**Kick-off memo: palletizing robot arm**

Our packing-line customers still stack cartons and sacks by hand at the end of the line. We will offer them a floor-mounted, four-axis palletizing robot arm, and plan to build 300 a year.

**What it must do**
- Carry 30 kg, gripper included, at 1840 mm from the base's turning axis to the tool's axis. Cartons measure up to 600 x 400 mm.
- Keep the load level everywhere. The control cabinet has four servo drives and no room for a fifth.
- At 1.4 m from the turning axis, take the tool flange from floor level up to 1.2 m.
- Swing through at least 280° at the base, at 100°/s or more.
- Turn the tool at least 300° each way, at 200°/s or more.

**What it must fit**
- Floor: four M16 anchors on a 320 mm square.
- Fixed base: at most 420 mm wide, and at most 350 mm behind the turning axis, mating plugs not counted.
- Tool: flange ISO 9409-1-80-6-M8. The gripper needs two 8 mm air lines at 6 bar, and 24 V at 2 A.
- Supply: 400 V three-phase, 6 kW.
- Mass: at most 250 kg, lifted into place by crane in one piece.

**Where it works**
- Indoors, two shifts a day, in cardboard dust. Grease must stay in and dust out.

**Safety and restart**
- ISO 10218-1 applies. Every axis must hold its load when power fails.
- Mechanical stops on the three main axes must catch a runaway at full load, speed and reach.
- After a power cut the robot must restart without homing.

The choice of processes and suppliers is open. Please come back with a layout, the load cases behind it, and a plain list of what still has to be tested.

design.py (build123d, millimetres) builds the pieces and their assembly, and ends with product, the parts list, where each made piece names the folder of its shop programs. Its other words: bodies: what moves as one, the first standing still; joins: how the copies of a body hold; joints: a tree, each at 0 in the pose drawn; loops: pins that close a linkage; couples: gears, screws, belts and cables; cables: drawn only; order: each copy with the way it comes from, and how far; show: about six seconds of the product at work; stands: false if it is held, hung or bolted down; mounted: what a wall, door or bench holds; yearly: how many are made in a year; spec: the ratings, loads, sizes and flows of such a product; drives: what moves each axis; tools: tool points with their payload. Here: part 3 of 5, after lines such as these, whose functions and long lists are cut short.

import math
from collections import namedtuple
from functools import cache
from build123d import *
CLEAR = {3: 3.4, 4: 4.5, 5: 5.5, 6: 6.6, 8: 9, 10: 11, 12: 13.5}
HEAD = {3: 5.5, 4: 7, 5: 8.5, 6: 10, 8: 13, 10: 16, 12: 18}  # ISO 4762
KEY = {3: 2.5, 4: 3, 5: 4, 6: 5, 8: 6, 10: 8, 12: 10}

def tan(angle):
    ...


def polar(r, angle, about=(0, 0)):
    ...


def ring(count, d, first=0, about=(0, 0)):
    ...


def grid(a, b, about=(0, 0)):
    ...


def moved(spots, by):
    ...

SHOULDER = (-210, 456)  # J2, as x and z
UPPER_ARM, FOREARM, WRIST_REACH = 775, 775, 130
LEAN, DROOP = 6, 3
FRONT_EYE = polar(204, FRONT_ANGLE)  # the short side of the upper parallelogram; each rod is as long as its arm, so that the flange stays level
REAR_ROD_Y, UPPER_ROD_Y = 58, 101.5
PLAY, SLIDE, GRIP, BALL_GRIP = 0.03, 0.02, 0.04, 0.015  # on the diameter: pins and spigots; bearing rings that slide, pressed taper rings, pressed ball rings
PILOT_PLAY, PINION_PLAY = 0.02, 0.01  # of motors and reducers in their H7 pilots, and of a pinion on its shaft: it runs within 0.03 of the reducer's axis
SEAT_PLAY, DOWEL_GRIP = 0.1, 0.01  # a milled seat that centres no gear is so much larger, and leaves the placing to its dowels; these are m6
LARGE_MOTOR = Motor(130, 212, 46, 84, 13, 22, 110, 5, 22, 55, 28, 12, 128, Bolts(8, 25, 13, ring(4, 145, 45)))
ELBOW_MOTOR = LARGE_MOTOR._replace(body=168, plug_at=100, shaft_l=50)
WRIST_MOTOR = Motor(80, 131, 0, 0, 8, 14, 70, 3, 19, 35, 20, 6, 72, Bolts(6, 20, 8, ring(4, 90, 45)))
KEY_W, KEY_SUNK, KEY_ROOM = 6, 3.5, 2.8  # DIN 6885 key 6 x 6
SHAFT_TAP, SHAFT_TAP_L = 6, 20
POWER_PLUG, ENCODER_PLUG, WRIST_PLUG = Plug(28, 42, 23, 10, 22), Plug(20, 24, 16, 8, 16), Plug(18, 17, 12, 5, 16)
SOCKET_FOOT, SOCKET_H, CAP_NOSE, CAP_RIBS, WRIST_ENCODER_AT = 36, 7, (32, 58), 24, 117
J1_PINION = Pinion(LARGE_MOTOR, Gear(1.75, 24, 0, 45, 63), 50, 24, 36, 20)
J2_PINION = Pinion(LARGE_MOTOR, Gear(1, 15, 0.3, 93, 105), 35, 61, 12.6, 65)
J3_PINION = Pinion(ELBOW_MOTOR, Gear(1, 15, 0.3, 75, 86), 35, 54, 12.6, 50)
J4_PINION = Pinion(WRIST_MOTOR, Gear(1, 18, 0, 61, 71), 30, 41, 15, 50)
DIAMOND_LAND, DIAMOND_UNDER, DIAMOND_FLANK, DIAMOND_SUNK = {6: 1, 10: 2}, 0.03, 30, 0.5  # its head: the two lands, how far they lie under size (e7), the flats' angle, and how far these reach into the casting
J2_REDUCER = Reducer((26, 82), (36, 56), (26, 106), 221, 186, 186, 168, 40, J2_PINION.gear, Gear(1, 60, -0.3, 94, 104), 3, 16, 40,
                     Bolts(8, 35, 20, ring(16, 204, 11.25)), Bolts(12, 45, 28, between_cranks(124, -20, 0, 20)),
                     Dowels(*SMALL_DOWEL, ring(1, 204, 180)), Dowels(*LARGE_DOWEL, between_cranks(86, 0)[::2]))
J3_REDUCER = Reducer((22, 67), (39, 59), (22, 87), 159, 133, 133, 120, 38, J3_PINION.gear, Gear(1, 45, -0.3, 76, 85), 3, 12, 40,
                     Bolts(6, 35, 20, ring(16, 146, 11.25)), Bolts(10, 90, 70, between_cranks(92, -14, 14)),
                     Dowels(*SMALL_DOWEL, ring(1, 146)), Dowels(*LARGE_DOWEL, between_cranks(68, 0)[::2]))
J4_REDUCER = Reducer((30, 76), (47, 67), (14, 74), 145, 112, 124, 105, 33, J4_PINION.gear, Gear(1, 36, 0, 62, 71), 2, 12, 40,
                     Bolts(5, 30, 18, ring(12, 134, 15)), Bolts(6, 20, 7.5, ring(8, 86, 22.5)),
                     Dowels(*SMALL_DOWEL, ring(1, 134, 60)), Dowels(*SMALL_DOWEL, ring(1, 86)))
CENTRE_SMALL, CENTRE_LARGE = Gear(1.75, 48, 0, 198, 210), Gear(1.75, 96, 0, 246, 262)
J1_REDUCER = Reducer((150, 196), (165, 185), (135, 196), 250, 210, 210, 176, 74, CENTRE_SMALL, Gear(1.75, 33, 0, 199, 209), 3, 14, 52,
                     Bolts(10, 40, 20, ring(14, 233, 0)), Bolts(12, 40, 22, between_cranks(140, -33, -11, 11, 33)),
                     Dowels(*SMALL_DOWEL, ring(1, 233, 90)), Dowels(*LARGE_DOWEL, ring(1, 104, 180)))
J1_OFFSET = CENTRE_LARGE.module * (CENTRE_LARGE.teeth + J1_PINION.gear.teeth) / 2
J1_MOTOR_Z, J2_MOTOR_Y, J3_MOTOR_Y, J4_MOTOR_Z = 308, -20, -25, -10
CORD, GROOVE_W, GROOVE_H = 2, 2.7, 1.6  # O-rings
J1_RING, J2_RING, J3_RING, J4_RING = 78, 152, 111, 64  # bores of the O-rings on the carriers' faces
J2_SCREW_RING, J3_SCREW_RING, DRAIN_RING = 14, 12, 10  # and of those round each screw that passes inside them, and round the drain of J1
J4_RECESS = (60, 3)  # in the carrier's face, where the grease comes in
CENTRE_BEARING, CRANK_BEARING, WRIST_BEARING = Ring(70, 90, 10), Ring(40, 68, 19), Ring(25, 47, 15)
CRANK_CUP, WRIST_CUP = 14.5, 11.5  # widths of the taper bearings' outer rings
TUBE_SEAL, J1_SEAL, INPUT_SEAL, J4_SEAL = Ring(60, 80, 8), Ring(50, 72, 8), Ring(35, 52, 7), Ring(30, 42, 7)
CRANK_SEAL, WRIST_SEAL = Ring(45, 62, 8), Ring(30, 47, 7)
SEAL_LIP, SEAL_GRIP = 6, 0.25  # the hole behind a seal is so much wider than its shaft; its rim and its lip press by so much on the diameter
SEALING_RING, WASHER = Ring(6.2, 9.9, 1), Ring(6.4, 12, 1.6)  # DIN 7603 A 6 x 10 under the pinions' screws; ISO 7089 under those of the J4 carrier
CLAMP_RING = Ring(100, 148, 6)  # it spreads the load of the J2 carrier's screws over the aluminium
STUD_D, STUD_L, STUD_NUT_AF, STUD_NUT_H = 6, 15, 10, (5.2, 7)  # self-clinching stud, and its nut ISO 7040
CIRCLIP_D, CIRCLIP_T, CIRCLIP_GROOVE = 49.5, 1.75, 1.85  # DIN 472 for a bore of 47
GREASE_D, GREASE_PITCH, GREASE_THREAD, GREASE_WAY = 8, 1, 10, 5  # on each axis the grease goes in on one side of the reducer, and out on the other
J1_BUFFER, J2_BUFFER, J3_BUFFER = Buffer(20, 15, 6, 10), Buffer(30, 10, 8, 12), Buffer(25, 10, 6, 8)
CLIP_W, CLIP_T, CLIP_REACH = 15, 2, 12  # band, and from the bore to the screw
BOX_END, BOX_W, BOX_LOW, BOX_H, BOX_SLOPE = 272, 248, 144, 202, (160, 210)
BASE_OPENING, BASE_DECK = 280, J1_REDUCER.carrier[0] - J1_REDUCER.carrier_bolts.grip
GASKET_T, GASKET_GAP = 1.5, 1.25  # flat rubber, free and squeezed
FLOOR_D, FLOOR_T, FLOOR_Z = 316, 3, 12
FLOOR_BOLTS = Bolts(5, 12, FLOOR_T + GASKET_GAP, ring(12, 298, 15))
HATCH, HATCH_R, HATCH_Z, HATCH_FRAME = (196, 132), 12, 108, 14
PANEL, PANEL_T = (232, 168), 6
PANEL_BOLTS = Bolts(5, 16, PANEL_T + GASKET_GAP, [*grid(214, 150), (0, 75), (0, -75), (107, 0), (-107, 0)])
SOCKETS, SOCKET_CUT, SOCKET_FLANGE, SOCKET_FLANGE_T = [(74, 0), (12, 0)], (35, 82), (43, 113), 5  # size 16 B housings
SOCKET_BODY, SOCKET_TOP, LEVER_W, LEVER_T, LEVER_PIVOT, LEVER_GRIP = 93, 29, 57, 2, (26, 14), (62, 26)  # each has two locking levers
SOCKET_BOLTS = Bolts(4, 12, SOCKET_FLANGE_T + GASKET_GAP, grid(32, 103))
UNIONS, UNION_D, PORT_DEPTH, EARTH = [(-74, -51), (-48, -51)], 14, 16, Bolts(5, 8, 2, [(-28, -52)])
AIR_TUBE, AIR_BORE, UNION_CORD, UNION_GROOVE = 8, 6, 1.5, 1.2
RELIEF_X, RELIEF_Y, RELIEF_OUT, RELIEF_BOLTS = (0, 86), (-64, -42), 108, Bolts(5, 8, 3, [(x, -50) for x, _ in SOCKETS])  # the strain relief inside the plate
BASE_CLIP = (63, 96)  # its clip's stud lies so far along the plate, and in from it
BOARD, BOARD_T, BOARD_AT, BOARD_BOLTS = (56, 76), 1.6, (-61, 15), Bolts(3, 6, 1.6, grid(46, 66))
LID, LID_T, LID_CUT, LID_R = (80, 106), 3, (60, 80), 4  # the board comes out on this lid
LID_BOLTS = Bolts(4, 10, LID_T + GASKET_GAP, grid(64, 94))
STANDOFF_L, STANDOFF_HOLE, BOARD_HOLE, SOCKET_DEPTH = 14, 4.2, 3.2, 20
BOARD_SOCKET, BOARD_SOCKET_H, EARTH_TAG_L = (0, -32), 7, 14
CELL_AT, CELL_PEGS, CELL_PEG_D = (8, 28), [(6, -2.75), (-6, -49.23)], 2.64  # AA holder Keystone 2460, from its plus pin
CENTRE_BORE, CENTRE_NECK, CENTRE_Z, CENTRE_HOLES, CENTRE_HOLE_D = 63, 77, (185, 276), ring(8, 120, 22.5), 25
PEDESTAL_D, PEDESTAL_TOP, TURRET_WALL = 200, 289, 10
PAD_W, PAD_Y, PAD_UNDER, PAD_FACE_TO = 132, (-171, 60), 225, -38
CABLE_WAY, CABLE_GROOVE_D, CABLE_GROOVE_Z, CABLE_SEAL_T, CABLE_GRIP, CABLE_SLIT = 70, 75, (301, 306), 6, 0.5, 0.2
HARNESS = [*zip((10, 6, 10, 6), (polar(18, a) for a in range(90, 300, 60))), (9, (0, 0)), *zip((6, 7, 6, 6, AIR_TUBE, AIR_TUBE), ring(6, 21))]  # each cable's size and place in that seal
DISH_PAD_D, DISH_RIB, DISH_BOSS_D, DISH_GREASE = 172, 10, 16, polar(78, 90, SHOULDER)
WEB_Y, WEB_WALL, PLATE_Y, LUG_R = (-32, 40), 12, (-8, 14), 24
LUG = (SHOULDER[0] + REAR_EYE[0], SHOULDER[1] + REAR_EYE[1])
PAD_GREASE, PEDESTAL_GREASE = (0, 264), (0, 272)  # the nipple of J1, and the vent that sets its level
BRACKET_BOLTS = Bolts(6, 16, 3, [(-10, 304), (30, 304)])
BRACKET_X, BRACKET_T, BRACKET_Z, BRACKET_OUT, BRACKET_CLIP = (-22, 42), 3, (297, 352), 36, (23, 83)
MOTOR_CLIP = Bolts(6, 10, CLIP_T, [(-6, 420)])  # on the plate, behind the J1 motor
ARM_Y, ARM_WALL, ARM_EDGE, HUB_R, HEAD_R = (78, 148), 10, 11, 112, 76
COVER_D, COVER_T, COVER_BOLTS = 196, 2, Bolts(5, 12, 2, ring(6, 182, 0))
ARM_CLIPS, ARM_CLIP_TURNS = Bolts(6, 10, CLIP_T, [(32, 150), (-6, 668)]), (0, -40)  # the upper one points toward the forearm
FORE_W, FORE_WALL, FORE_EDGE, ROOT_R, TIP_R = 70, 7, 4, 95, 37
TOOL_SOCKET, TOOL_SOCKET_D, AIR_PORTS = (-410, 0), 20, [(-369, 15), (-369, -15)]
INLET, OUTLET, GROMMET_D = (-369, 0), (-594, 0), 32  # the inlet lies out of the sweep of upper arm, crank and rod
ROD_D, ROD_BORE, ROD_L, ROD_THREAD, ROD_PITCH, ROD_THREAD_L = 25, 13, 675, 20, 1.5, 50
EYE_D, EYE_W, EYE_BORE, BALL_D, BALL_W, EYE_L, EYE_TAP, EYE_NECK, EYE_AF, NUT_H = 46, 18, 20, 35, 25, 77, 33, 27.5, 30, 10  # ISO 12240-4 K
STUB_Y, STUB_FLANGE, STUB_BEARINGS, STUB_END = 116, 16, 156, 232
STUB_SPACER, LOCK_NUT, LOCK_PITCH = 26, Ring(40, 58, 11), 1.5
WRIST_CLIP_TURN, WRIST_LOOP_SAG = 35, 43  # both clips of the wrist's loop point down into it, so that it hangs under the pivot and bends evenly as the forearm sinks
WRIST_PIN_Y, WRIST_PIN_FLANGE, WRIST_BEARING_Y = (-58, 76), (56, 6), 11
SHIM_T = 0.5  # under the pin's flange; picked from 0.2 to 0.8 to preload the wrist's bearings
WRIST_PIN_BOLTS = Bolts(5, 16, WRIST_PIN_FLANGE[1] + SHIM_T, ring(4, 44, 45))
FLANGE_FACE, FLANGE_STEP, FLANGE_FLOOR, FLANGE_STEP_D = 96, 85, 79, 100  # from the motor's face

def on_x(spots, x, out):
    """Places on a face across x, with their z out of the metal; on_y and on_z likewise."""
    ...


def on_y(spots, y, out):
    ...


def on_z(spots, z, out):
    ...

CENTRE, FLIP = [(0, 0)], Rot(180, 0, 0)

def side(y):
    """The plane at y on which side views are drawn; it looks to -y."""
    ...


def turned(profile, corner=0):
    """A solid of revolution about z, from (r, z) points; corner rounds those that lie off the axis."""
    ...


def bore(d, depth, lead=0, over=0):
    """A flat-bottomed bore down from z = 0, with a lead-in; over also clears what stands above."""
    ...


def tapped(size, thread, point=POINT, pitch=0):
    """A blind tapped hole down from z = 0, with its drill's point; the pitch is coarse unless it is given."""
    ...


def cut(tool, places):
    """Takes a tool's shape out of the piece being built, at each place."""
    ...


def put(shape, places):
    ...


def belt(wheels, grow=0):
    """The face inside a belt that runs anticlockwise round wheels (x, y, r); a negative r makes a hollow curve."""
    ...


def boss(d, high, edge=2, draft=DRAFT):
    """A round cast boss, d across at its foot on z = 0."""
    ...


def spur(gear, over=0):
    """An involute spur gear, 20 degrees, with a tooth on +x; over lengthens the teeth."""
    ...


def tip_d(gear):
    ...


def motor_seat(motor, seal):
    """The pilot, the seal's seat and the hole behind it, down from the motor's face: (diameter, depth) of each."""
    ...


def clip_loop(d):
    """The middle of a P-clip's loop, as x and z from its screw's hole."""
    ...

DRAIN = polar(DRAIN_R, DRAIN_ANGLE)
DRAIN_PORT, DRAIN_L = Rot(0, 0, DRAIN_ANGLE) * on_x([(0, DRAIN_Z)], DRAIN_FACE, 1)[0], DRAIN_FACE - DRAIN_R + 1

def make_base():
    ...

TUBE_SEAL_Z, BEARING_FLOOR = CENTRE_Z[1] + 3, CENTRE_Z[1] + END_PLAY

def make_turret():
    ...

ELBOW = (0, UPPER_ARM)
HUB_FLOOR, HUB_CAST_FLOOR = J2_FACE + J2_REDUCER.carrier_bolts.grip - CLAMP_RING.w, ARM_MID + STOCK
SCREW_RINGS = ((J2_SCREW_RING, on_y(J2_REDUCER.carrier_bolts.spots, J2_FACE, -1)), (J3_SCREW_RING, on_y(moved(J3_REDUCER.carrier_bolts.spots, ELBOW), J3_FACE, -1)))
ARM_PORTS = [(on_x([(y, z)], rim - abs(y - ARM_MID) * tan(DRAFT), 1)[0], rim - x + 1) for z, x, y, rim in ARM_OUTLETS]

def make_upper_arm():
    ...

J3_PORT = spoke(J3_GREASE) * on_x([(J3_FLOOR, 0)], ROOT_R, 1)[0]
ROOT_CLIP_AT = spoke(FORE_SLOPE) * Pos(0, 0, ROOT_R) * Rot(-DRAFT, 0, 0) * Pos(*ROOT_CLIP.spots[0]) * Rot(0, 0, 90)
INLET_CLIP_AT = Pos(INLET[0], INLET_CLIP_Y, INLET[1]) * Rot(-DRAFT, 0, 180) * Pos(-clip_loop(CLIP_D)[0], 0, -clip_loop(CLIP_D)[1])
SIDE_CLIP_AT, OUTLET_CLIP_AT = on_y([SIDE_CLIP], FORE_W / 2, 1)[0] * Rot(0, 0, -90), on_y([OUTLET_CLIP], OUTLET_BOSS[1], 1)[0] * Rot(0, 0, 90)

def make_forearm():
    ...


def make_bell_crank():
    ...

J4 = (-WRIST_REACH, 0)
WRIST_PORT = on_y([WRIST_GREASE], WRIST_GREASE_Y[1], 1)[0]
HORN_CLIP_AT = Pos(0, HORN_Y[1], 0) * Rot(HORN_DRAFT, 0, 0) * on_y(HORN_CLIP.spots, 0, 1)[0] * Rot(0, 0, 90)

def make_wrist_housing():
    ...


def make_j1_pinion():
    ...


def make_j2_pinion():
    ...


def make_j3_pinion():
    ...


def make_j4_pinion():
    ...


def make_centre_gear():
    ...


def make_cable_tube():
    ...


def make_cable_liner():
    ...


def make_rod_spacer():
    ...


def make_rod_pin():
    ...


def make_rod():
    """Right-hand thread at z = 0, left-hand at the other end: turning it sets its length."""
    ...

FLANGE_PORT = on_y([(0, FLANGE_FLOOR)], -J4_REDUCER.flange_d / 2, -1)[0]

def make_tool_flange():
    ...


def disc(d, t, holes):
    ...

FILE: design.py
def make_floor_cover():
    return disc(FLOOR_D, FLOOR_T, [(CLEAR[FLOOR_BOLTS.size], FLOOR_BOLTS.spots)])


def make_floor_gasket():
    return disc(FLOOR_D, GASKET_T, [(CLEAR[FLOOR_BOLTS.size], FLOOR_BOLTS.spots), (BASE_OPENING, CENTRE)])


def make_shoulder_cover():
    return disc(COVER_D, COVER_T, [(CLEAR[COVER_BOLTS.size], COVER_BOLTS.spots)])


def make_wrist_shim():
    return disc(WRIST_PIN_FLANGE[0], SHIM_T, [(WRIST_SEAL.bore + 0.5, CENTRE), (CLEAR[WRIST_PIN_BOLTS.size], WRIST_PIN_BOLTS.spots)])


def make_clamp_ring():
    bolts = J2_REDUCER.carrier_bolts
    return disc(CLAMP_RING.d, CLAMP_RING.w, [(CLAMP_RING.bore, CENTRE), (CLEAR[bolts.size], bolts.spots)])


def make_cable_seal():
    """The finished leads are laid in through its slits. Squeezed shut in the turret's groove, it grips each, so that they twist below it and not at their plugs."""
    rim = CABLE_GROOVE_D / 2 + CABLE_GRIP
    with BuildPart() as seal:
        add(disc(2 * rim, CABLE_SEAL_T, [(d - CABLE_GRIP, [at]) for d, at in HARNESS]))
        with BuildSketch():
            with Locations(*[Pos(x, y) * Rot(0, 0, math.degrees(math.atan2(y, x))) for _, (x, y) in HARNESS]):
                Rectangle(rim + 1, CABLE_SLIT, align=(Align.MIN, Align.CENTER))
        extrude(amount=CABLE_SEAL_T, mode=Mode.SUBTRACT)
    return seal.part


SOCKET_SCREWS = [at for centre in SOCKETS for at in moved(SOCKET_BOLTS.spots, centre)]
LID_SCREWS = moved(LID_BOLTS.spots, BOARD_AT)
PANEL_R = 8
RELIEF_STUD = on_y([(BASE_CLIP[0], -BASE_CLIP[1])], RELIEF_Y[0] + BRACKET_T, 1)[0]


def panel(size, corner, t, holes, windows=()):
    """Holes are (diameter, spots), windows (size, corner, spots)."""
    with BuildPart() as part:
        with BuildSketch():
            RectangleRounded(*size, corner)
            for cut_out, r, spots in windows:
                with Locations(*spots):
                    RectangleRounded(*cut_out, r, mode=Mode.SUBTRACT)
            for d, spots in holes:
                with Locations(*spots):
                    Circle(d / 2, mode=Mode.SUBTRACT)
        extrude(amount=t)
    return part.part


def make_connector_plate():
    holes = [(CLEAR[PANEL_BOLTS.size], PANEL_BOLTS.spots), (UNION_D, UNIONS), (SOCKET_BOLTS.size, SOCKET_SCREWS), (LID_BOLTS.size, LID_SCREWS), (EARTH.size, EARTH.spots + RELIEF_BOLTS.spots)]
    return panel(PANEL, PANEL_R, PANEL_T, holes, [(SOCKET_CUT, 2, SOCKETS), (LID_CUT, LID_R, [BOARD_AT])])


def make_gasket():
    return panel(PANEL, PANEL_R, GASKET_T, [(CLEAR[PANEL_BOLTS.size], PANEL_BOLTS.spots)], [(HATCH, HATCH_R, CENTRE)])


def make_battery_lid():
    return panel(LID, LID_R, LID_T, [(CLEAR[LID_BOLTS.size], LID_BOLTS.spots), (STANDOFF_HOLE, BOARD_BOLTS.spots)])


def make_lid_gasket():
    return panel(LID, LID_R, GASKET_T, [(CLEAR[LID_BOLTS.size], LID_BOLTS.spots)], [(LID_CUT, LID_R, CENTRE)])


def make_cable_bracket():
    """An angle on the back of the motor pad, in the turret's frame."""
    (x0, x1), (z0, z1), y, t = BRACKET_X, BRACKET_Z, PAD_Y[1], BRACKET_T
    with BuildPart() as bracket:
        with BuildSketch(Plane.YZ.offset(x0)) as section:
            Polygon((y, z0), (y + t, z0), (y + t, z1 - t), (y + BRACKET_OUT, z1 - t), (y + BRACKET_OUT, z1), (y, z1), align=None)
            fillet([v for v in section.vertices() if (v.X, v.Y) == (y + t, z1 - t)], t)
            fillet([v for v in section.vertices() if (v.X, v.Y) == (y, z1)], 2 * t)
        extrude(amount=x1 - x0)
        cut(bore(CLEAR[BRACKET_BOLTS.size], t), on_y(BRACKET_BOLTS.spots, y + t, 1))
        cut(bore(STUD_D, t), on_z([BRACKET_CLIP], z1, 1))
    return bracket.part


def make_strain_relief():
    """An angle on the inside of the connector plate, in the plate's frame; the harness is clamped to it on the bench."""
    (x0, x1), (y0, y1), t = RELIEF_X, RELIEF_Y, BRACKET_T
    with BuildPart() as bracket:
        with BuildSketch(Plane.YZ.offset(x0)) as section:
            Polygon((y0, 0), (y0, -RELIEF_OUT), (y0 + t, -RELIEF_OUT), (y0 + t, -t), (y1, -t), (y1, 0), align=None)
            fillet([v for v in section.vertices() if (v.X, v.Y) == (y0 + t, -t)], t)
            fillet([v for v in section.vertices() if (v.X, v.Y) == (y0, 0)], 2 * t)
        extrude(amount=x1 - x0)
        cut(bore(CLEAR[RELIEF_BOLTS.size], t), on_z(RELIEF_BOLTS.spots, 0, 1))
        cut(bore(STUD_D, t), [RELIEF_STUD])
    return bracket.part


def make_battery_board():
    with BuildPart() as board:
        with BuildSketch():
            Rectangle(*BOARD)
            with Locations(*BOARD_BOLTS.spots):
                Circle(BOARD_HOLE / 2, mode=Mode.SUBTRACT)
            with Locations(*moved(CELL_PEGS, CELL_AT)):
                Circle(CELL_PEG_D / 2, mode=Mode.SUBTRACT)
        extrude(amount=BOARD_T)
    return board.part


# ---- Bought: servo motors. Stator, rotor
def motor_rooms(m):
    """Radius, from z and to z of the stator's, the brake's and the encoder's room."""
    r, end = m.frame * 0.41, -m.body + (8 if m.cap else 26)
    brake = end + m.frame * 0.25
    return (r, brake + 10, -m.flange - 8), (r * 0.85, end, brake), (r * 0.6, -m.body - m.cap + 4, end - 6)


def motor_sockets(m):
    """Plug and place of the power and the encoder socket."""
    out = lambda x, z: Pos(x, 0, z) * Rot(0, 90, 0)
    if m.cap:
        return (POWER_PLUG, out(m.frame / 2 + SOCKET_H, -m.plug_at)), (ENCODER_PLUG, out(CAP_NOSE[1], -m.body - m.cap / 2))
    return (WRIST_PLUG, out(m.frame / 2, -m.plug_at)), (WRIST_PLUG, out(m.frame / 2, -WRIST_ENCODER_AT))


def motor_housing(m):
    with BuildPart() as motor:
        with BuildSketch() as flange:
            Rectangle(m.frame, m.frame)
            chamfer(flange.vertices(), m.frame * 0.07)
            with Locations(*m.bolts.spots):
                Circle(CLEAR[m.bolts.size] / 2, mode=Mode.SUBTRACT)
        extrude(amount=-m.flange)
        with BuildSketch(Plane.XY.offset(-m.flange)) as frame:
            Rectangle(m.frame, m.frame)
            with Locations(*grid(m.frame, m.frame)):
                RectangleRounded(2 * m.notch, 2 * m.notch, m.notch * 0.4, mode=Mode.SUBTRACT)
            chamfer([v for v in frame.vertices() if max(abs(v.X), abs(v.Y)) > m.frame / 2 - 0.1], m.notch * 0.2)
        extrude(amount=m.flange - m.body)
        Cylinder((m.pilot - PILOT_PLAY) / 2, m.pilot_h, align=(Align.CENTER, Align.CENTER, Align.MIN))
        if m.cap:
            with BuildSketch(Plane.XY.offset(-m.body)):
                Circle(m.cap_d / 2)
                with PolarLocations(m.cap_d / 2, CAP_RIBS, 180 / CAP_RIBS):
                    Rectangle(4, 4, mode=Mode.SUBTRACT)
                Rectangle(CAP_NOSE[1], CAP_NOSE[0], align=(Align.MIN, Align.CENTER))
            extrude(amount=-m.cap)
            with Locations((m.frame / 2, 0, -m.plug_at)):
                Box(2 * SOCKET_H, SOCKET_FOOT, SOCKET_FOOT)
        for plug, place in motor_sockets(m):
            with Locations(place):
                Cylinder(plug.thread / 2, plug.thread_l, align=(Align.CENTER, Align.CENTER, Align.MIN))
        for r, z0, z1 in motor_rooms(m):
            cut(bore(2 * r, z1 - z0), [Pos(0, 0, z1)])
        cut(bore(m.shaft + 3 + PLAY, m.pilot_h - motor_rooms(m)[2][2]), [Pos(0, 0, m.pilot_h)])
    return motor.part


def tube(inner, outer, z0, z1):
    return turned([(inner, z0), (outer, z0), (outer, z1), (inner, z1)])


def motor_stator(m):
    r, z0, z1 = motor_rooms(m)[0]
    head = r * 0.25  # the windings' heads
    return turned([(r * 0.65, z0 + 1), (r * 0.9, z0 + 1), (r * 0.9, z0 + head), (r, z0 + head), (r, z1 - head), (r * 0.9, z1 - head), (r * 0.9, z1 - 1), (r * 0.65, z1 - 1),
                   (r * 0.65, z1 - head), (r * 0.6, z1 - head), (r * 0.6, z0 + head), (r * 0.65, z0 + head)])


def motor_brake(m):
    r, z0, z1 = motor_rooms(m)[1]
    return turned([(m.shaft / 2 + 3, z0), (r, z0), (r, z1), (m.shaft / 2 + 3, z1), (m.shaft / 2 + 3, z1 - 4), (r * 0.85, z1 - 4), (r * 0.85, z1 - 9), (m.shaft / 2 + 3, z1 - 9)])


def motor_encoder(m):
    r, z0, z1 = motor_rooms(m)[2]
    return turned([(0, z0 + 2), (r - 2, z0 + 2), (r - 2, z1), (4.1, z1), (4.1, z1 - 9), (0, z1 - 9)])


def motor_rotor(m):
    (r, z0, z1), (brake, _, disc), (_, _, end) = motor_rooms(m)
    shaft, journal, magnets, head = m.shaft / 2, m.shaft / 2 + 1.5, r * 0.6 - 0.6, r * 0.25
    with BuildPart() as rotor:
        add(turned([(0, end - 8), (4, end - 8), (4, end + 1), (journal, end + 1), (journal, disc - 8.9), (brake * 0.8, disc - 8.9), (brake * 0.8, disc - 4.1), (journal, disc - 4.1),
                    (journal, z0 + head), (magnets, z0 + head), (magnets, z1 - head), (journal, z1 - head), (journal, m.pilot_h), (shaft, m.pilot_h),
                    (shaft, m.shaft_l - 1), (shaft - 1, m.shaft_l), (0, m.shaft_l)]))
        cut(tapped(SHAFT_TAP, SHAFT_TAP_L), [Pos(0, 0, m.shaft_l)])
        cut(parallel_key(m.key), [key_place(m)])
    return rotor.part


def key_place(m):
    return Pos(m.shaft / 2 - KEY_SUNK, 0, m.key_at + m.key / 2) * Rot(0, 90, 0)


@cache
def parallel_key(length):
    with BuildPart() as key:
        with BuildSketch():
            SlotOverall(length, KEY_W)
        extrude(amount=KEY_W)
    return key.part


def angled_plug(p):
    """A keyed round plug on its socket's thread, with the cable leaving along +x."""
    with BuildPart() as plug:
        Cylinder(p.d / 2, p.h, align=(Align.CENTER, Align.CENTER, Align.MIN))
        fillet(plug.edges().sort_by(Axis.Z)[-1], p.d / 5)
        with Locations(plug_outlet(p)):
            Cylinder(p.d * 0.28, p.outlet, align=(Align.CENTER, Align.CENTER, Align.MAX))
        cut(bore(p.thread, p.thread_l), on_z(CENTRE, 0, -1))
    return plug.part


def plug_outlet(p):
    return Pos(p.outlet, 0, p.h - p.d * 0.36) * Rot(0, 90, 0)


# ---- Bought: cycloidal reducers. Spur gears turn eccentric shafts, which roll two lobed discs round a ring of pins
WAIST, WAIST_END, DISC_T, DISC_PLAY, CAM_RIM = 4, 12, 7, 0.1, 2  # the pin ring lies between the carrier's two main bearings


def ring_z(r):
    """Where the O-ring lies on the pilot beyond the case's bolted face."""
    return r.flange[0] - 6 if r in (J2_REDUCER, J3_REDUCER) else r.flange[1] + 5


def pilot_d(r):
    return r.motor_side_d if r in (J2_REDUCER, J3_REDUCER) else r.far_side_d


def output_face(r):
    """The carrier's bolted face, and the way that it looks."""
    return (r.carrier[1], 1) if r in (J2_REDUCER, J3_REDUCER) else (r.carrier[0], -1)


def case_face(r):
    """The bolted face of the case's flange, and the way that it looks."""
    return (r.flange[0], -1) if r in (J2_REDUCER, J3_REDUCER) else (r.flange[1], 1)


def dowel_room(dowels):
    """Blind, so that the pin is trapped."""
    return bore(dowels.d + SLIDE, dowels.length / 2 + 0.5)


def crank_spots(r):
    return ring(r.cranks, r.sun.module * (r.sun.teeth + r.planet.teeth))


def pin_ring(r):
    """The radius of the ring and of its pins, the eccentrics' throw, and the height at which the two discs meet."""
    radius = r.carrier_d / 2 - WAIST
    throw = round(0.62 * radius / r.pins, 1)
    return radius, 2 * throw + 0.5, throw, sum(r.case) / 2


def posts(r):
    """The diameter and the places of the posts that tie the carrier's halves together through the discs."""
    radius, pin, throw, _ = pin_ring(r)
    inner, outer = r.bore / 2 + throw, radius - pin - throw
    return round(0.65 * (outer - inner)), ring(r.cranks, inner + outer, 180 / r.cranks)


def reducer_case(r, turn=0):
    radius, pin, _, middle = pin_ring(r)
    (z0, z1), (f0, f1), inner, bolts = r.case, r.flange, r.carrier_d / 2 + PLAY, r.case_bolts
    near, far = (r.motor_side_d - PILOT_PLAY) / 2, (r.far_side_d - PILOT_PLAY) / 2
    with BuildPart() as case:
        add(turned([(inner, z0), (near - 0.5, z0), (near, z0 + 0.5), (near, f0), (r.flange_d / 2, f0), (r.flange_d / 2, f1), (far, f1), (far, z1 - 0.5), (far - 0.5, z1), (inner, z1),
                    (inner, z1 - WAIST_END), (inner - WAIST, z1 - WAIST_END), (inner - WAIST, z0 + WAIST_END), (inner, z0 + WAIST_END)]))
        with Locations(*[(*at, middle) for at in ring(r.pins, 2 * radius, turn)]):
            Cylinder(pin, 2 * DISC_T)
        add(tube(pilot_d(r) / 2 - GROOVE_H, pilot_d(r) / 2, ring_z(r) - GROOVE_W / 2, ring_z(r) + GROOVE_W / 2), mode=Mode.SUBTRACT)
        cut(bore(bolts.size if r is J4_REDUCER else CLEAR[bolts.size], f1 - f0), on_z(bolts.spots, f1, 1))
        cut(dowel_room(r.case_dowels), on_z(r.case_dowels.spots, *case_face(r)))
        if r is J4_REDUCER:  # for the zero pin
            cut(dowel_room(r.case_dowels), on_z(r.case_dowels.spots, f0, -1))
    return case.part


def reducer_carrier(r, face_ring):
    (z0, z1), outer, bolts, (face, out) = r.carrier, (r.carrier_d - PILOT_PLAY) / 2, r.carrier_bolts, output_face(r)
    w0, w1, g = r.case[0] + WAIST_END - PLAY, r.case[1] - WAIST_END + PLAY, r.planet
    middle, (post, post_spots) = pin_ring(r)[3], posts(r)
    with BuildPart() as carrier:
        add(turned([(r.bore / 2, z0), (outer - 0.5, z0), (outer, z0 + 0.5), (outer, w0), (outer - WAIST, w0), (outer - WAIST, w1), (outer, w1), (outer, z1 - 0.5), (outer - 0.5, z1), (r.bore / 2, z1)]))
        add(tube(face_ring / 2 - 0.3, face_ring / 2 - 0.3 + GROOVE_W, *sorted((face, face - out * GROOVE_H))), mode=Mode.SUBTRACT)
        cut(tapped(bolts.size, bolts.thread), on_z(bolts.spots, face, out))
        cut(dowel_room(r.carrier_dowels), on_z(r.carrier_dowels.spots, face, out))
        cut(bore(tip_d(g) + 2, 20), on_z(crank_spots(r), g.z0 - 1, -1))
        cut(bore(r.crank_d + PLAY, g.z0 - middle + 2 * DISC_T + 1), on_z(crank_spots(r), g.z0, 1))
        with BuildSketch(Plane.XY.offset(middle)):  # the discs' room
            Circle(outer)
            with Locations(*post_spots):
                Circle(post / 2, mode=Mode.SUBTRACT)
        extrude(amount=DISC_T + DISC_PLAY, both=True, mode=Mode.SUBTRACT)
        if r is J1_REDUCER:
            cut(bore(CENTRE_BEARING.d, z1 - CENTRE_Z[0]), on_z(CENTRE, z1, 1))
            cut(bore(CENTRE_NECK + 3, z1 - CENTRE_Z[0] + 2), on_z(CENTRE, z1, 1))
            cut(bore(GREASE_WAY, middle - DISC_T - z0), on_z([DRAIN], face, out))
        if r is J4_REDUCER:
            cut(bore(*J4_RECESS), on_z(CENTRE, face, out))
    return carrier.part


def meshed(angle, teeth, other):
    """The turn of a gear that stands at an angle round another, unturned one."""
    return angle + 180 + 180 / teeth + angle * other / teeth


def disc_place(r, way):
    """The middle of the disc that is thrown toward +x (way 1) or -x (way -1)."""
    _, _, throw, middle = pin_ring(r)
    return Pos(way * throw, 0, middle + way * DISC_T / 2)


def reducer_crank(r):
    """A spur gear of the first stage on its shaft with the two eccentrics."""
    with BuildPart() as crank:
        put(spur(r.planet), [Rot(0, 0, meshed(0, r.planet.teeth, r.sun.teeth))])
        put(bore(r.crank_d, r.planet.z0 - pin_ring(r)[3] + 2 * DISC_T), [Pos(0, 0, r.planet.z0)])
        with Locations(disc_place(r, 1), disc_place(r, -1)):
            Cylinder(r.crank_d / 2 + CAM_RIM, DISC_T)
    return crank.part


def reducer_disc(r, way):
    """A cycloid disc with one lobe fewer than the ring has pins."""
    (radius, pin, throw, _), (post, post_spots), lobes = pin_ring(r), posts(r), r.pins - 1

    def flank(a):
        centre = Vector(polar(radius, a)) - Vector(polar(way * throw, r.pins * a))
        outward = Vector(polar(radius, a)) - Vector(polar(way * throw * r.pins, r.pins * a))
        return centre - outward.normalized() * (pin + DISC_PLAY)

    with BuildPart() as disc:
        with BuildSketch():
            with BuildLine():
                for k in range(lobes):
                    Spline([flank(360 * (k + t / 12) / lobes) for t in range(13)])
            make_face()
            Circle(r.bore / 2 + throw, mode=Mode.SUBTRACT)
            with Locations(*crank_spots(r)):
                Circle(r.crank_d / 2 + CAM_RIM + PLAY, mode=Mode.SUBTRACT)
            with Locations(*post_spots):
                Circle(post / 2 + throw + 0.5, mode=Mode.SUBTRACT)
        extrude(amount=(DISC_T - DISC_PLAY) / 2, both=True)
    return disc.part


def crank_places(r):
    return [Pos(*at) for at in crank_spots(r)]


# ---- Bought: bearings, seals and small parts
def ball_outer(b):
    h = (b.d - b.bore) / 2
    with BuildPart() as outer:
        add(tube(b.d / 2 - 0.3 * h, b.d / 2, 0, b.w))
        with Locations((0, 0, b.w / 2)):
            Torus((b.d + b.bore) / 4, 0.28 * h + 0.02, mode=Mode.SUBTRACT)
    return outer.part


def ball_inner(b):
    h = (b.d - b.bore) / 2
    with BuildPart() as inner:
        add(tube(b.bore / 2, b.bore / 2 + 0.35 * h, 0, b.w))
        with Locations(*[Pos(*at, b.w / 2) for at in ring(20, (b.d + b.bore) / 2, 9)]):
            Sphere(0.28 * h)
    return inner.part


def race(b, z):
    return b.d / 2 - 0.42 * (b.d - b.bore) / 2 + z * tan(14)


def taper_outer(b, cup):
    """The outer ring's back lies on z = 0, the inner ring's on z = w."""
    return turned([(race(b, 0), 0), (b.d / 2 - 0.5, 0), (b.d / 2, 0.5), (b.d / 2, cup), (race(b, cup), cup)])


def taper_inner(b):
    z0, z1, r = 0.13 * b.w, 0.8 * b.w, b.bore / 2
    return turned([(r, 0), (r + 2.4, 0), (r + 2.4, z0), (race(b, z0) - 0.02, z0), (race(b, z1) - 0.02, z1), (r + 4.5, z1), (r + 4.5, b.w), (r, b.w)])


@cache
def lip_seal(s):
    """The air side lies on z = 0."""
    r, h = (s.bore - SEAL_GRIP) / 2, (s.d - s.bore) / 2 + SEAL_GRIP
    rim = [(0.93, 0), (1, 0.1), (1, 0.9), (0.93, 1), (0.76, 1), (0.72, 0.28)]
    lip = [(0.3, 0.28), (0.25, 0.42), (0.36, 0.8), (0.23, 0.95), (0, 0.72), (0.22, 0)]
    return turned([(r + a * h, b * s.w) for a, b in rim] + [(r + a * s.w, b * s.w) for a, b in lip])


@cache
def o_ring(d, cord=CORD):
    with BuildPart() as part:
        Torus((d + cord) / 2, cord / 2)
    return part.part


def flat_ring(size):
    return tube(size.bore / 2, size.d / 2, 0, size.w)


def make_clip_stud():
    r = STUD_D / 2
    return turned([(0, 0), (r, 0), (r, STUD_L - 0.6), (r - 0.6, STUD_L), (0, STUD_L)])


def make_clip_nut():
    with BuildPart() as nut:
        add(hexagon(STUD_NUT_AF, STUD_NUT_H[0]))
        add(boss(STUD_NUT_AF - 0.6, STUD_NUT_H[1], 0.7, 0.1))
        cut(bore(STUD_D, STUD_NUT_H[1]), on_z(CENTRE, 0, -1))
    return nut.part


def make_circlip():
    with BuildPart() as clip:
        with BuildSketch():
            Circle(CIRCLIP_D / 2)
            Circle(WRIST_BEARING.d / 2 - 3, mode=Mode.SUBTRACT)
            Rectangle(CIRCLIP_D, 12, align=(Align.MIN, Align.CENTER), mode=Mode.SUBTRACT)
        extrude(amount=CIRCLIP_T)
    return clip.part


def make_lock_nut():
    r, inner, w = LOCK_NUT.d / 2, LOCK_NUT.bore / 2, LOCK_NUT.w
    with BuildPart() as nut:
        add(turned([(inner, 0), (r - 4, 0), (r, 2.3), (r, w), (inner, w)]))
        with PolarLocations(r, 4):
            Box(5, 6, 3 * w, mode=Mode.SUBTRACT)
    return nut.part


def hexagon(across_flats, height):
    with BuildPart() as part:
        with BuildSketch():
            RegularPolygon(across_flats / 2, 6, major_radius=False)
        extrude(amount=height)
    return part.part


@cache
def cap_screw(size, length):
    r = HEAD[size] / 2
    with BuildPart() as screw:
        add(turned([(0, -length), (size / 2 - 0.5, -length), (size / 2, 0.5 - length), (size / 2, 0), (r, 0), (r, 0.9 * size), (r - 0.1 * size, size), (0, size)]))
        cut(hexagon(KEY[size], size), [Pos(0, 0, 0.45 * size)])
    return screw.part


def make_rod_end():
    """The eye's bore runs along y, its shank down along -z."""
    with BuildPart() as eye:
        Cylinder(EYE_D / 2, EYE_W, rotation=(90, 0, 0))
        fillet(eye.edges().filter_by(GeomType.CIRCLE), 2.5)
        add(turned([(0, -EYE_L), (EYE_NECK / 2, -EYE_L), (EYE_NECK / 2, -30), (EYE_W / 2 - 1, -19), (0, -19)]))
        put(hexagon(EYE_AF, NUT_H), [Pos(0, 0, -EYE_L)])
        cut(bore(ROD_THREAD, EYE_TAP), on_z(CENTRE, -EYE_L, -1))
        Sphere(BALL_D / 2 + PLAY, mode=Mode.SUBTRACT)
    return eye.part


def make_rod_ball():
    with BuildPart() as ball:
        Sphere(BALL_D / 2)
        Box(BALL_D + 1, BALL_W, BALL_D + 1, mode=Mode.INTERSECT)
        Cylinder(EYE_BORE / 2, BALL_D, rotation=(90, 0, 0), mode=Mode.SUBTRACT)
    return ball.part


def make_jam_nut():
    r = EYE_AF / 2
    with BuildPart() as nut:
        add(hexagon(EYE_AF, NUT_H))
        add(turned([(ROD_THREAD / 2, 0), (r, 0), (r + 3.2, 1.9), (r + 3.2, NUT_H - 1.9), (r, NUT_H), (ROD_THREAD / 2, NUT_H)]), mode=Mode.INTERSECT)
    return nut.part


def buffer(b):
    r, stud = b.d / 2, b.stud / 2
    return turned([(0, -b.stud_l), (stud, -b.stud_l), (stud, 0), (r, 0), (r, b.h - 2), (r - 2, b.h), (0, b.h)])


@cache
def dowel_pin(d, length):
    r, lead = (d + DOWEL_GRIP) / 2, d / 5
    return turned([(0, 0), (r - lead * tan(15), 0), (r, lead), (r, length - lead), (r - lead * tan(15), length), (0, length)])


@cache
def diamond_pin(d, length):
    """A dowel whose head bears on two lands only, at +y and -y, and so has room along x."""
    r, land = (d - DIAMOND_UNDER) / 2, DIAMOND_LAND[d] / 2
    waist = land + math.sqrt(r**2 - land**2) * tan(DIAMOND_FLANK)
    with BuildPart() as pin:
        add(dowel_pin(d, length))
        with BuildSketch(mode=Mode.PRIVATE) as head:
            Polygon((waist, 0), (0, waist / tan(DIAMOND_FLANK)), (-waist, 0), (0, -waist / tan(DIAMOND_FLANK)), align=None)
            Circle(r, mode=Mode.INTERSECT)
        with BuildSketch(Plane.XY.offset(length)):  # what is ground off round the head
            Circle(d)
            add(head.sketch, mode=Mode.SUBTRACT)
        extrude(amount=-length / 2 - DIAMOND_SUNK, mode=Mode.SUBTRACT)
    return pin.part


def make_grease_nipple():
    with BuildPart() as nipple:
        add(turned([(0, -5.5), (GREASE_D / 2, -5.5), (GREASE_D / 2, 0), (3, 3), (2.45, 4.4), (2.45, 5.8), (3.25, 6.8), (3.25, 7.9), (1.6, 10.5), (0, 10.5)]))
        add(hexagon(9, 3))
    return nipple.part


def make_grease_plug():
    with BuildPart() as plug:
        add(bore(GREASE_D, 8))
        cut(hexagon(4, 4), [Pos(0, 0, -4)])
    return plug.part


def port(d, bore_d, passage=0):
    """A fitting that screws into a wall from outside, with a low collar."""
    r = d / 2
    return turned([(passage / 2, -PORT_DEPTH), (r, -PORT_DEPTH), (r, 0), (r + 2.5, 0), (r + 2.5, 2), (r + 1.5, 3), (bore_d / 2, 3), (bore_d / 2, -6), (passage / 2, -6)])


def make_air_union():
    """It takes a tube at its outer end, and seals on the wall with an O-ring under its collar."""
    with BuildPart() as union:
        add(port(UNION_D, AIR_TUBE, AIR_BORE))
        add(tube(UNION_D / 2, UNION_D / 2 + UNION_CORD + 0.25, 0, UNION_GROOVE), mode=Mode.SUBTRACT)
    return union.part


@cache
def p_clip(d):
    """The screw's hole lies at the origin; the cables run along y through the loop at -x."""
    x, r = clip_loop(d)
    with BuildPart() as clip:
        with BuildSketch(side(0)):
            with Locations((x, r)):
                Circle(r)
            with Locations((x, 0)):
                Rectangle(8 - x, CLIP_T, align=(Align.MIN, Align.MIN))
            with Locations((x, r)):
                Circle(d / 2, mode=Mode.SUBTRACT)
        extrude(amount=CLIP_W / 2, both=True)
        cut(bore(CLEAR[6], CLIP_T), [Pos(0, 0, CLIP_T)])
    return clip.part


def make_grommet():
    r = GROMMET_D / 2
    return turned([(r - 2.5, 2), (r + 3, 2), (r + 3, 0), (r, 0), (r, -FORE_WALL), (r + 2, -FORE_WALL), (r, -FORE_WALL - 2), (r - 2.5, -FORE_WALL - 2)])

def make_socket_housing():
    """A heavy-duty bulkhead housing, size 16 B, with its insert; its two levers stand open."""
    w, h = SOCKET_CUT
    with BuildPart() as housing:
        with BuildSketch():
            RectangleRounded(*SOCKET_FLANGE, 4)
            with Locations(*SOCKET_BOLTS.spots):
                Circle(CLEAR[SOCKET_BOLTS.size] / 2, mode=Mode.SUBTRACT)
        extrude(amount=SOCKET_FLANGE_T)
        with BuildSketch():
            RectangleRounded(SOCKET_FLANGE[0], SOCKET_BODY, 4)
        extrude(amount=SOCKET_TOP)
        for end in (-1, 1):
            pivot, grip = ((end * y, z) for y, z in (LEVER_PIVOT, LEVER_GRIP))
            with BuildSketch(Plane.YZ.offset(LEVER_W / 2), Plane.YZ.offset(LEVER_T - LEVER_W / 2)):
                add(belt([(*pivot, 7), (*grip, 5)]))
            extrude(amount=-LEVER_T)
            with BuildSketch(Plane.YZ):
                with Locations(pivot, grip):
                    Circle(3.5)
            extrude(amount=LEVER_W / 2, both=True)
        with BuildSketch(Plane.XY.offset(SOCKET_TOP)):
            RectangleRounded(w, h, 2)
        extrude(amount=-14, mode=Mode.SUBTRACT)
        with BuildSketch():
            RectangleRounded(w - 1, h - 1, 2)
        extrude(amount=-SOCKET_DEPTH - GASKET_GAP)
        with Locations((0, 0, 15)):
            with GridLocations(12, 9, 2, 8):
                Cylinder(1.25, 10, align=(Align.CENTER, Align.CENTER, Align.MIN))
    return housing.part


def make_connector_gasket():
    return panel(SOCKET_FLANGE, 4, GASKET_T, [(CLEAR[SOCKET_BOLTS.size], SOCKET_BOLTS.spots)], [(SOCKET_CUT, 2, CENTRE)])


def make_standoff():
    with BuildPart() as post:
        add(tube(BOARD_BOLTS.size / 2, STANDOFF_HOLE / 2, 0, STANDOFF_L))
    return post.part


def make_earth_tag():
    with BuildPart() as tag:
        with BuildSketch():
            Circle(5)
            Rectangle(EARTH_TAG_L, 5, align=(Align.MIN, Align.CENTER))
            Circle(CLEAR[EARTH.size] / 2, mode=Mode.SUBTRACT)
        extrude(amount=EARTH.grip / 2)
    return tag.part


def make_toothed_washer():
    with BuildPart() as washer:
        with BuildSketch():
            Circle(5)
            Circle(CLEAR[EARTH.size] / 2, mode=Mode.SUBTRACT)
            with PolarLocations(5, 12):
                Rectangle(2.4, 0.8, mode=Mode.SUBTRACT)
        extrude(amount=EARTH.grip / 2)
    return washer.part


ARM_AT = Pos(SHOULDER[0], 0, SHOULDER[1]) * Rot(0, -LEAN, 0)
CRANK_AT = Pos((ARM_AT * Pos(0, 0, UPPER_ARM)).position)
FORE_AT = CRANK_AT * Rot(0, -DROOP, 0)
WRIST_AT = Pos((FORE_AT * Pos(-FOREARM, 0, 0)).position)
ALONG_Y = Rot(-90, 0, 0)
J1_AT = Pos(0, -J1_OFFSET, J1_MOTOR_Z) * Rot(180, 0, 0)
J1_ROTOR_AT = J1_AT * Rot(0, 0, -meshed(-90, J1_PINION.gear.teeth, CENTRE_LARGE.teeth))
J2_AT, J2_OUT_AT = Pos(SHOULDER[0], J2_MOTOR_Y, SHOULDER[1]) * ALONG_Y, ARM_AT * Pos(0, J2_MOTOR_Y, 0) * ALONG_Y
J3_AT, J3_OUT_AT = FORE_AT * Pos(0, J3_MOTOR_Y, 0) * ALONG_Y, ARM_AT * Pos(0, J3_MOTOR_Y, UPPER_ARM) * ALONG_Y
J4_AT = WRIST_AT * Pos(J4[0], 0, J4_MOTOR_Z) * Rot(180, 0, 0)
J2_MOTOR_AT, J4_MOTOR_AT = J2_AT * Rot(0, 0, -90), J4_AT * Rot(0, 0, 180)
PANEL_AT = on_x([(0, HATCH_Z)], BOX_END + GASKET_GAP, 1)[0]
LID_AT = PANEL_AT * Pos(*BOARD_AT, PANEL_T + GASKET_GAP)
BOARD_PLACE = LID_AT * Pos(0, 0, LID_T - STANDOFF_L) * Rot(0, 180, 0)
UNDER_GASKET = Pos(0, 0, -(GASKET_T + GASKET_GAP) / 2)
REAR_ROD_AT = Pos(LUG[0], REAR_ROD_Y, LUG[1]) * Rot(0, -LEAN, 0)
UPPER_ROD_AT = CRANK_AT * Pos(FRONT_EYE[0], UPPER_ROD_Y, FRONT_EYE[1]) * Rot(0, -90 - DROOP, 0)
RODS = ((REAR_ROD_AT, UPPER_ARM), (UPPER_ROD_AT, FOREARM))
RIGHT_EYES, LEFT_EYES = [at * Rot(0, 180, 0) for at, _ in RODS], [at * Pos(0, 0, length) for at, length in RODS]
# the four rod pins: on the turret's lug, on the crank's rear and front bosses, and on the wrist's horn; z points away from the boss
PINS = [Pos(eye.position) * Rot(-90 * out, 0, 0) for eye, out in ((RIGHT_EYES[0], 1), (LEFT_EYES[0], -1), (RIGHT_EYES[1], -1), (LEFT_EYES[1], 1))]
MOTORS = ((LARGE_MOTOR, J1_AT), (LARGE_MOTOR, J2_MOTOR_AT), (ELBOW_MOTOR, J3_AT), (WRIST_MOTOR, J4_MOTOR_AT))
ROTORS = (J1_ROTOR_AT, J2_OUT_AT, J3_OUT_AT, J4_AT)
PINIONS = (J1_PINION, J2_PINION, J3_PINION, J4_PINION)
REDUCERS = ((J1_REDUCER, Pos(), Pos()), (J2_REDUCER, J2_AT, J2_OUT_AT), (J3_REDUCER, J3_AT, J3_OUT_AT), (J4_REDUCER, J4_AT, J4_AT))
PLUG_TURNS = ((-90, -90), (90, 90), (180, 140), (90, 90))
PLUGS = [[at * place * Rot(0, 0, turn) for (_, place), turn in zip(motor_sockets(m), turns)] for (m, at), turns in zip(MOTORS, PLUG_TURNS)]
CLIPS = [Pos(*BRACKET_CLIP, BRACKET_Z[1]), *[ARM_AT * at * Rot(0, 0, a) for at, a in zip(on_y(ARM_CLIPS.spots, ARM_Y[1], 1), ARM_CLIP_TURNS)], FORE_AT * INLET_CLIP_AT]
BASE_CLIP_AT, MOTOR_CLIP_AT = PANEL_AT * RELIEF_STUD, on_y(MOTOR_CLIP.spots, PLATE_Y[0], -1)[0]
SMALL_CLIPS = [FORE_AT * ROOT_CLIP_AT, FORE_AT * SIDE_CLIP_AT]
WRIST_CLIPS = [FORE_AT * OUTLET_CLIP_AT * Rot(0, 0, -WRIST_CLIP_TURN), WRIST_AT * HORN_CLIP_AT * Rot(0, 0, 180 + WRIST_CLIP_TURN)]
SCREWED_CLIPS = [*CLIPS[1:], *SMALL_CLIPS, *WRIST_CLIPS, MOTOR_CLIP_AT]
J4_SCREWS = [J4_AT * at for at in on_z(J4_REDUCER.carrier_bolts.spots, J4_REDUCER.carrier[0] - J4_REDUCER.carrier_bolts.grip, -1)]
NIPPLES = [*on_y([PAD_GREASE], PAD_Y[0], -1), *on_y([DISH_GREASE], J2_MOTOR_Y, -1), FORE_AT * J3_PORT, WRIST_AT * WRIST_PORT]
OUTLETS = [DRAIN_PORT, *[ARM_AT * at for at, _ in ARM_PORTS], J4_AT * FLANGE_PORT, *on_y([PEDESTAL_GREASE], PEDESTAL_D / 2, 1)]  # of J1 to J4, and the vent of J1
SOCKETS_AT = [PANEL_AT * Pos(*at, PANEL_T + GASKET_GAP) for at in SOCKETS]
UNIONS_AT = [*[PANEL_AT * at for at in on_z(UNIONS, PANEL_T, 1)], *[FORE_AT * at for at in on_y(AIR_PORTS, -FORE_W / 2, -1)]]
PINION_ENDS = [at * Pos(0, 0, p.gear.z1) for at, p in zip(ROTORS, PINIONS)]
# both pairs of taper bearings stand back to back; the lock nut preloads those of the crank
CRANK_BEARINGS = [CRANK_AT * on_y(CENTRE, STUB_BEARINGS + CRANK_BEARING.w + gap, out)[0] for gap, out in ((0, -1), (STUB_SPACER, 1))]
WRIST_SIDES = [WRIST_AT * on_y(CENTRE, 0, out)[0] for out in (-1, 1)]


def within(frame, places):
    return [frame * at for at in places]


def seal_place(m, seal):
    """An input seal, in its motor's frame."""
    return Pos(0, 0, motor_seat(m, seal)[1][1] - seal.w)


def face_ring(r):
    face, out = output_face(r)
    return Pos(0, 0, face - out * GROOVE_H / 2)


def dowels(pins, face, frame):
    """The round dowels of a face."""
    z, out = face
    return [frame * at * dowel_pin(pins.d, pins.length) for at in on_z(pins.spots[:-1], z + out * pins.length / 2, -out)]


def diamond(pins, face, frame):
    """The diamond pin of a face; it is pressed in with its lands across the line to the round dowel, or to the pilot's axis where there is none."""
    (z, out), (about, at) = face, (CENTRE + pins.spots)[-2:]
    return frame * Location(Plane((*at, z + out * pins.length / 2), x_dir=Vector(at) - Vector(about), z_dir=(0, 0, -out))) * diamond_pin(pins.d, pins.length)


def screws(bolts, places, frame=Pos()):
    return [frame * at * cap_screw(bolts.size, bolts.length) for at in places]


if __name__ == "__main__":
    large = [f(LARGE_MOTOR) for f in (motor_housing, motor_stator, motor_brake, motor_encoder, motor_rotor)]
    cranks = [reducer_crank(r) for r, _, _ in REDUCERS]
    power_plug, encoder_plug, wrist_plug = angled_plug(POWER_PLUG), angled_plug(ENCODER_PLUG), angled_plug(WRIST_PLUG)
    rod, rod_end, ball, jam_nut, rod_pin, rod_spacer = make_rod(), make_rod_end(), make_rod_ball(), make_jam_nut(), make_rod_pin(), make_rod_spacer()
    j1_buffer, j3_buffer = buffer(J1_BUFFER), buffer(J3_BUFFER)
    nipple, plug, circlip = make_grease_nipple(), make_grease_plug(), make_circlip()
    crank_cup, crank_cone, wrist_cup, wrist_cone = taper_outer(CRANK_BEARING, CRANK_CUP), taper_inner(CRANK_BEARING), taper_outer(WRIST_BEARING, WRIST_CUP), taper_inner(WRIST_BEARING)
    centre_outer, centre_inner = ball_outer(CENTRE_BEARING), ball_inner(CENTRE_BEARING)
    housing, standoff, union = make_socket_housing(), make_standoff(), make_air_union()
    washer, sealing_ring, stud, stud_nut, grommet = flat_ring(WASHER), flat_ring(SEALING_RING), make_clip_stud(), make_clip_nut(), make_grommet()
    assembly = Compound(children=[
        make_base(),  # Base-1
        make_turret(),  # Turret-1
        ARM_AT * make_upper_arm(),  # Upper arm-1
        FORE_AT * make_forearm(),  # Forearm-1
        CRANK_AT * make_bell_crank(),  # Bell crank-1
        WRIST_AT * make_wrist_housing(),  # Wrist housing-1
        J4_AT * make_tool_flange(),  # Tool flange-1
        *[at * large[0] for _, at in MOTORS[:2]],  # Large motor
        *[at * large[1] for _, at in MOTORS[:2]],  # Large motor stator
        *[at * large[2] for _, at in MOTORS[:2]],  # Large motor brake
        *[at * large[3] for _, at in MOTORS[:2]],  # Large motor encoder
        *[at * large[4] for at in ROTORS[:2]],  # Large motor rotor
        J3_AT * motor_housing(ELBOW_MOTOR),  # Elbow motor-1
        J3_AT * motor_stator(ELBOW_MOTOR),  # Elbow motor stator-1
        J3_AT * motor_brake(ELBOW_MOTOR),  # Elbow motor brake-1
        J3_AT * motor_encoder(ELBOW_MOTOR),  # Elbow motor encoder-1
        J3_OUT_AT * motor_rotor(ELBOW_MOTOR),  # Elbow motor rotor-1
        J4_MOTOR_AT * motor_housing(WRIST_MOTOR),  # Wrist motor-1
        J4_MOTOR_AT * motor_stator(WRIST_MOTOR),  # Wrist motor stator-1
        J4_MOTOR_AT * motor_brake(WRIST_MOTOR),  # Wrist motor brake-1
        J4_MOTOR_AT * motor_encoder(WRIST_MOTOR),  # Wrist motor encoder-1
        J4_AT * motor_rotor(WRIST_MOTOR),  # Wrist motor rotor-1
        *[s for m, at in MOTORS[:3] for s in screws(m.bolts, on_z(m.bolts.spots, -m.flange, -1), at)],  # Motor screw
        *screws(WRIST_MOTOR.bolts, on_z(WRIST_MOTOR.bolts.spots, -WRIST_MOTOR.flange, -1), J4_AT),  # Wrist motor screw
        *[at[0] * power_plug for at in PLUGS[:3]],  # Power plug
        *[at[1] * encoder_plug for at in PLUGS[:3]],  # Encoder plug
        PLUGS[3][0] * wrist_plug,  # Wrist power plug-1
        PLUGS[3][1] * wrist_plug,  # Wrist encoder plug-1
        *[at * key_place(LARGE_MOTOR) * parallel_key(LARGE_MOTOR.key) for at in ROTORS[:3]],  # Key
        J4_AT * key_place(WRIST_MOTOR) * parallel_key(WRIST_MOTOR.key),  # Short key-1
        J1_ROTOR_AT * make_j1_pinion(),  # J1 pinion-1
        J2_OUT_AT * make_j2_pinion(),  # J2 pinion-1
        J3_OUT_AT * make_j3_pinion(),  # J3 pinion-1
        J4_AT * make_j4_pinion(),  # J4 pinion-1
        *[at * sealing_ring for at in PINION_ENDS],  # Sealing ring
        PINION_ENDS[0] * Pos(0, 0, SEALING_RING.w) * cap_screw(SHAFT_TAP, J1_PINION.screw),  # J1 pinion screw-1
        PINION_ENDS[1] * Pos(0, 0, SEALING_RING.w) * cap_screw(SHAFT_TAP, J2_PINION.screw),  # J2 pinion screw-1
        PINION_ENDS[2] * Pos(0, 0, SEALING_RING.w) * cap_screw(SHAFT_TAP, J3_PINION.screw),  # J3 pinion screw-1
        PINION_ENDS[3] * Pos(0, 0, SEALING_RING.w) * cap_screw(SHAFT_TAP, J4_PINION.screw),  # J4 pinion screw-1
        J1_AT * seal_place(LARGE_MOTOR, J1_SEAL) * lip_seal(J1_SEAL),  # J1 input seal-1
        *[at * seal_place(LARGE_MOTOR, INPUT_SEAL) * lip_seal(INPUT_SEAL) for at in (J2_AT, J3_AT)],  # Input seal
        J4_AT * seal_place(WRIST_MOTOR, J4_SEAL) * lip_seal(J4_SEAL),  # J4 input seal-1
        reducer_case(J1_REDUCER),  # J1 reducer case-1
        reducer_carrier(J1_REDUCER, J1_RING),  # J1 reducer carrier-1
        *[at * cranks[0] for at in crank_places(J1_REDUCER)],  # J1 reducer gear
        disc_place(J1_REDUCER, 1) * reducer_disc(J1_REDUCER, 1),  # J1 reducer disc A-1
        disc_place(J1_REDUCER, -1) * reducer_disc(J1_REDUCER, -1),  # J1 reducer disc B-1
        Pos(0, 0, CENTRE_Z[0]) * centre_outer,  # J1 reducer bearing outer ring-1
        Pos(0, 0, CENTRE_Z[0]) * centre_inner,  # J1 reducer bearing inner ring-1
        J2_AT * reducer_case(J2_REDUCER, -LEAN),  # J2 reducer case-1
        J2_OUT_AT * reducer_carrier(J2_REDUCER, J2_RING),  # J2 reducer carrier-1
        *[J2_OUT_AT * at * cranks[1] for at in crank_places(J2_REDUCER)],  # J2 reducer gear
        J2_OUT_AT * disc_place(J2_REDUCER, 1) * reducer_disc(J2_REDUCER, 1),  # J2 reducer disc A-1
        J2_OUT_AT * disc_place(J2_REDUCER, -1) * reducer_disc(J2_REDUCER, -1),  # J2 reducer disc B-1
        J3_AT * reducer_case(J3_REDUCER, DROOP - LEAN),  # J3 reducer case-1
        J3_OUT_AT * reducer_carrier(J3_REDUCER, J3_RING),  # J3 reducer carrier-1
        *[J3_OUT_AT * at * cranks[2] for at in crank_places(J3_REDUCER)],  # J3 reducer gear
        J3_OUT_AT * disc_place(J3_REDUCER, 1) * reducer_disc(J3_REDUCER, 1),  # J3 reducer disc A-1
        J3_OUT_AT * disc_place(J3_REDUCER, -1) * reducer_disc(J3_REDUCER, -1),  # J3 reducer disc B-1
        J4_AT * reducer_case(J4_REDUCER),  # J4 reducer case-1
        J4_AT * reducer_carrier(J4_REDUCER, J4_RING),  # J4 reducer carrier-1
        *[J4_AT * at * cranks[3] for at in crank_places(J4_REDUCER)],  # J4 reducer gear
        J4_AT * disc_place(J4_REDUCER, 1) * reducer_disc(J4_REDUCER, 1),  # J4 reducer disc A-1
        J4_AT * disc_place(J4_REDUCER, -1) * reducer_disc(J4_REDUCER, -1),  # J4 reducer disc B-1
        Pos(0, 0, ring_z(J1_REDUCER)) * o_ring(pilot_d(J1_REDUCER) - 2 * CORD),  # J1 case O-ring-1
        J2_AT * Pos(0, 0, ring_z(J2_REDUCER)) * o_ring(pilot_d(J2_REDUCER) - 2 * CORD),  # J2 case O-ring-1
        J3_AT * Pos(0, 0, ring_z(J3_REDUCER)) * o_ring(pilot_d(J3_REDUCER) - 2 * CORD),  # J3 case O-ring-1
        J4_AT * Pos(0, 0, ring_z(J4_REDUCER)) * o_ring(pilot_d(J4_REDUCER) - 2 * CORD),  # J4 case O-ring-1
        face_ring(J1_REDUCER) * o_ring(J1_RING),  # J1 carrier O-ring-1
        J2_AT * face_ring(J2_REDUCER) * o_ring(J2_RING),  # J2 carrier O-ring-1
        J3_AT * face_ring(J3_REDUCER) * o_ring(J3_RING),  # J3 carrier O-ring-1
        J4_AT * face_ring(J4_REDUCER) * o_ring(J4_RING),  # J4 carrier O-ring-1
        *[ARM_AT * at * Pos(0, 0, -GROOVE_H / 2) * o_ring(J2_SCREW_RING) for at in SCREW_RINGS[0][1]],  # J2 screw O-ring
        *[ARM_AT * at * Pos(0, 0, -GROOVE_H / 2) * o_ring(J3_SCREW_RING) for at in SCREW_RINGS[1][1]],  # J3 screw O-ring
        Pos(*DRAIN, J1_REDUCER.carrier[0] - GROOVE_H / 2) * o_ring(DRAIN_RING),  # Drain O-ring-1
        *[diamond(r.case_dowels, case_face(r), at) for r, at, _ in REDUCERS],  # Case dowel
        *[pin for r, _, at in REDUCERS[:3] for pin in dowels(r.carrier_dowels, output_face(r), at)],  # Carrier dowel
        *[diamond(r.carrier_dowels, output_face(r), at) for r, _, at in REDUCERS[:3]],  # Carrier diamond pin
        diamond(J4_REDUCER.carrier_dowels, output_face(J4_REDUCER), J4_AT),  # J4 carrier dowel-1
        ARM_AT * on_y(CENTRE, HUB_FLOOR + CLAMP_RING.w, -1)[0] * make_clamp_ring(),  # Clamp ring-1
        *[at * Pos(0, 0, -WASHER.w) * washer for at in J4_SCREWS],  # Washer
        *screws(J1_REDUCER.case_bolts, on_z(J1_REDUCER.case_bolts.spots, J1_REDUCER.flange[0], -1)),  # J1 case screw
        *screws(J1_REDUCER.carrier_bolts, on_z(J1_REDUCER.carrier_bolts.spots, BASE_DECK, -1)),  # J1 carrier screw
        *screws(J2_REDUCER.case_bolts, on_z(J2_REDUCER.case_bolts.spots, J2_REDUCER.flange[1], 1), J2_AT),  # J2 case screw
        *screws(J2_REDUCER.carrier_bolts, on_y(J2_REDUCER.carrier_bolts.spots, HUB_FLOOR + CLAMP_RING.w, 1), ARM_AT),  # J2 carrier screw
        *screws(J3_REDUCER.case_bolts, on_z(J3_REDUCER.case_bolts.spots, J3_REDUCER.flange[1], 1), J3_AT),  # J3 case screw
        *screws(J3_REDUCER.carrier_bolts, on_y(moved(J3_REDUCER.carrier_bolts.spots, ELBOW), STUB_Y + STUB_FLANGE, 1), ARM_AT),  # J3 carrier screw
        *screws(J4_REDUCER.case_bolts, on_z(J4_REDUCER.case_bolts.spots, FLANGE_STEP, 1), J4_AT),  # J4 case screw
        *screws(J4_REDUCER.carrier_bolts, J4_SCREWS),  # J4 carrier screw
        make_centre_gear(),  # Centre gear-1
        Pos(0, 0, CENTRE_Z[1] - CENTRE_BEARING.w) * centre_outer,  # Centre bearing outer ring-1
        Pos(0, 0, CENTRE_Z[1] - CENTRE_BEARING.w) * centre_inner,  # Centre bearing inner ring-1
        make_cable_tube(),  # Cable tube-1
        make_cable_liner(),  # Cable liner-1
        Pos(0, 0, TUBE_SEAL_Z + TUBE_SEAL.w) * FLIP * lip_seal(TUBE_SEAL),  # Tube seal-1
        Pos(0, 0, CABLE_GROOVE_Z[0]) * Rot(0, 0, 90) * make_cable_seal(),  # Cable seal-1
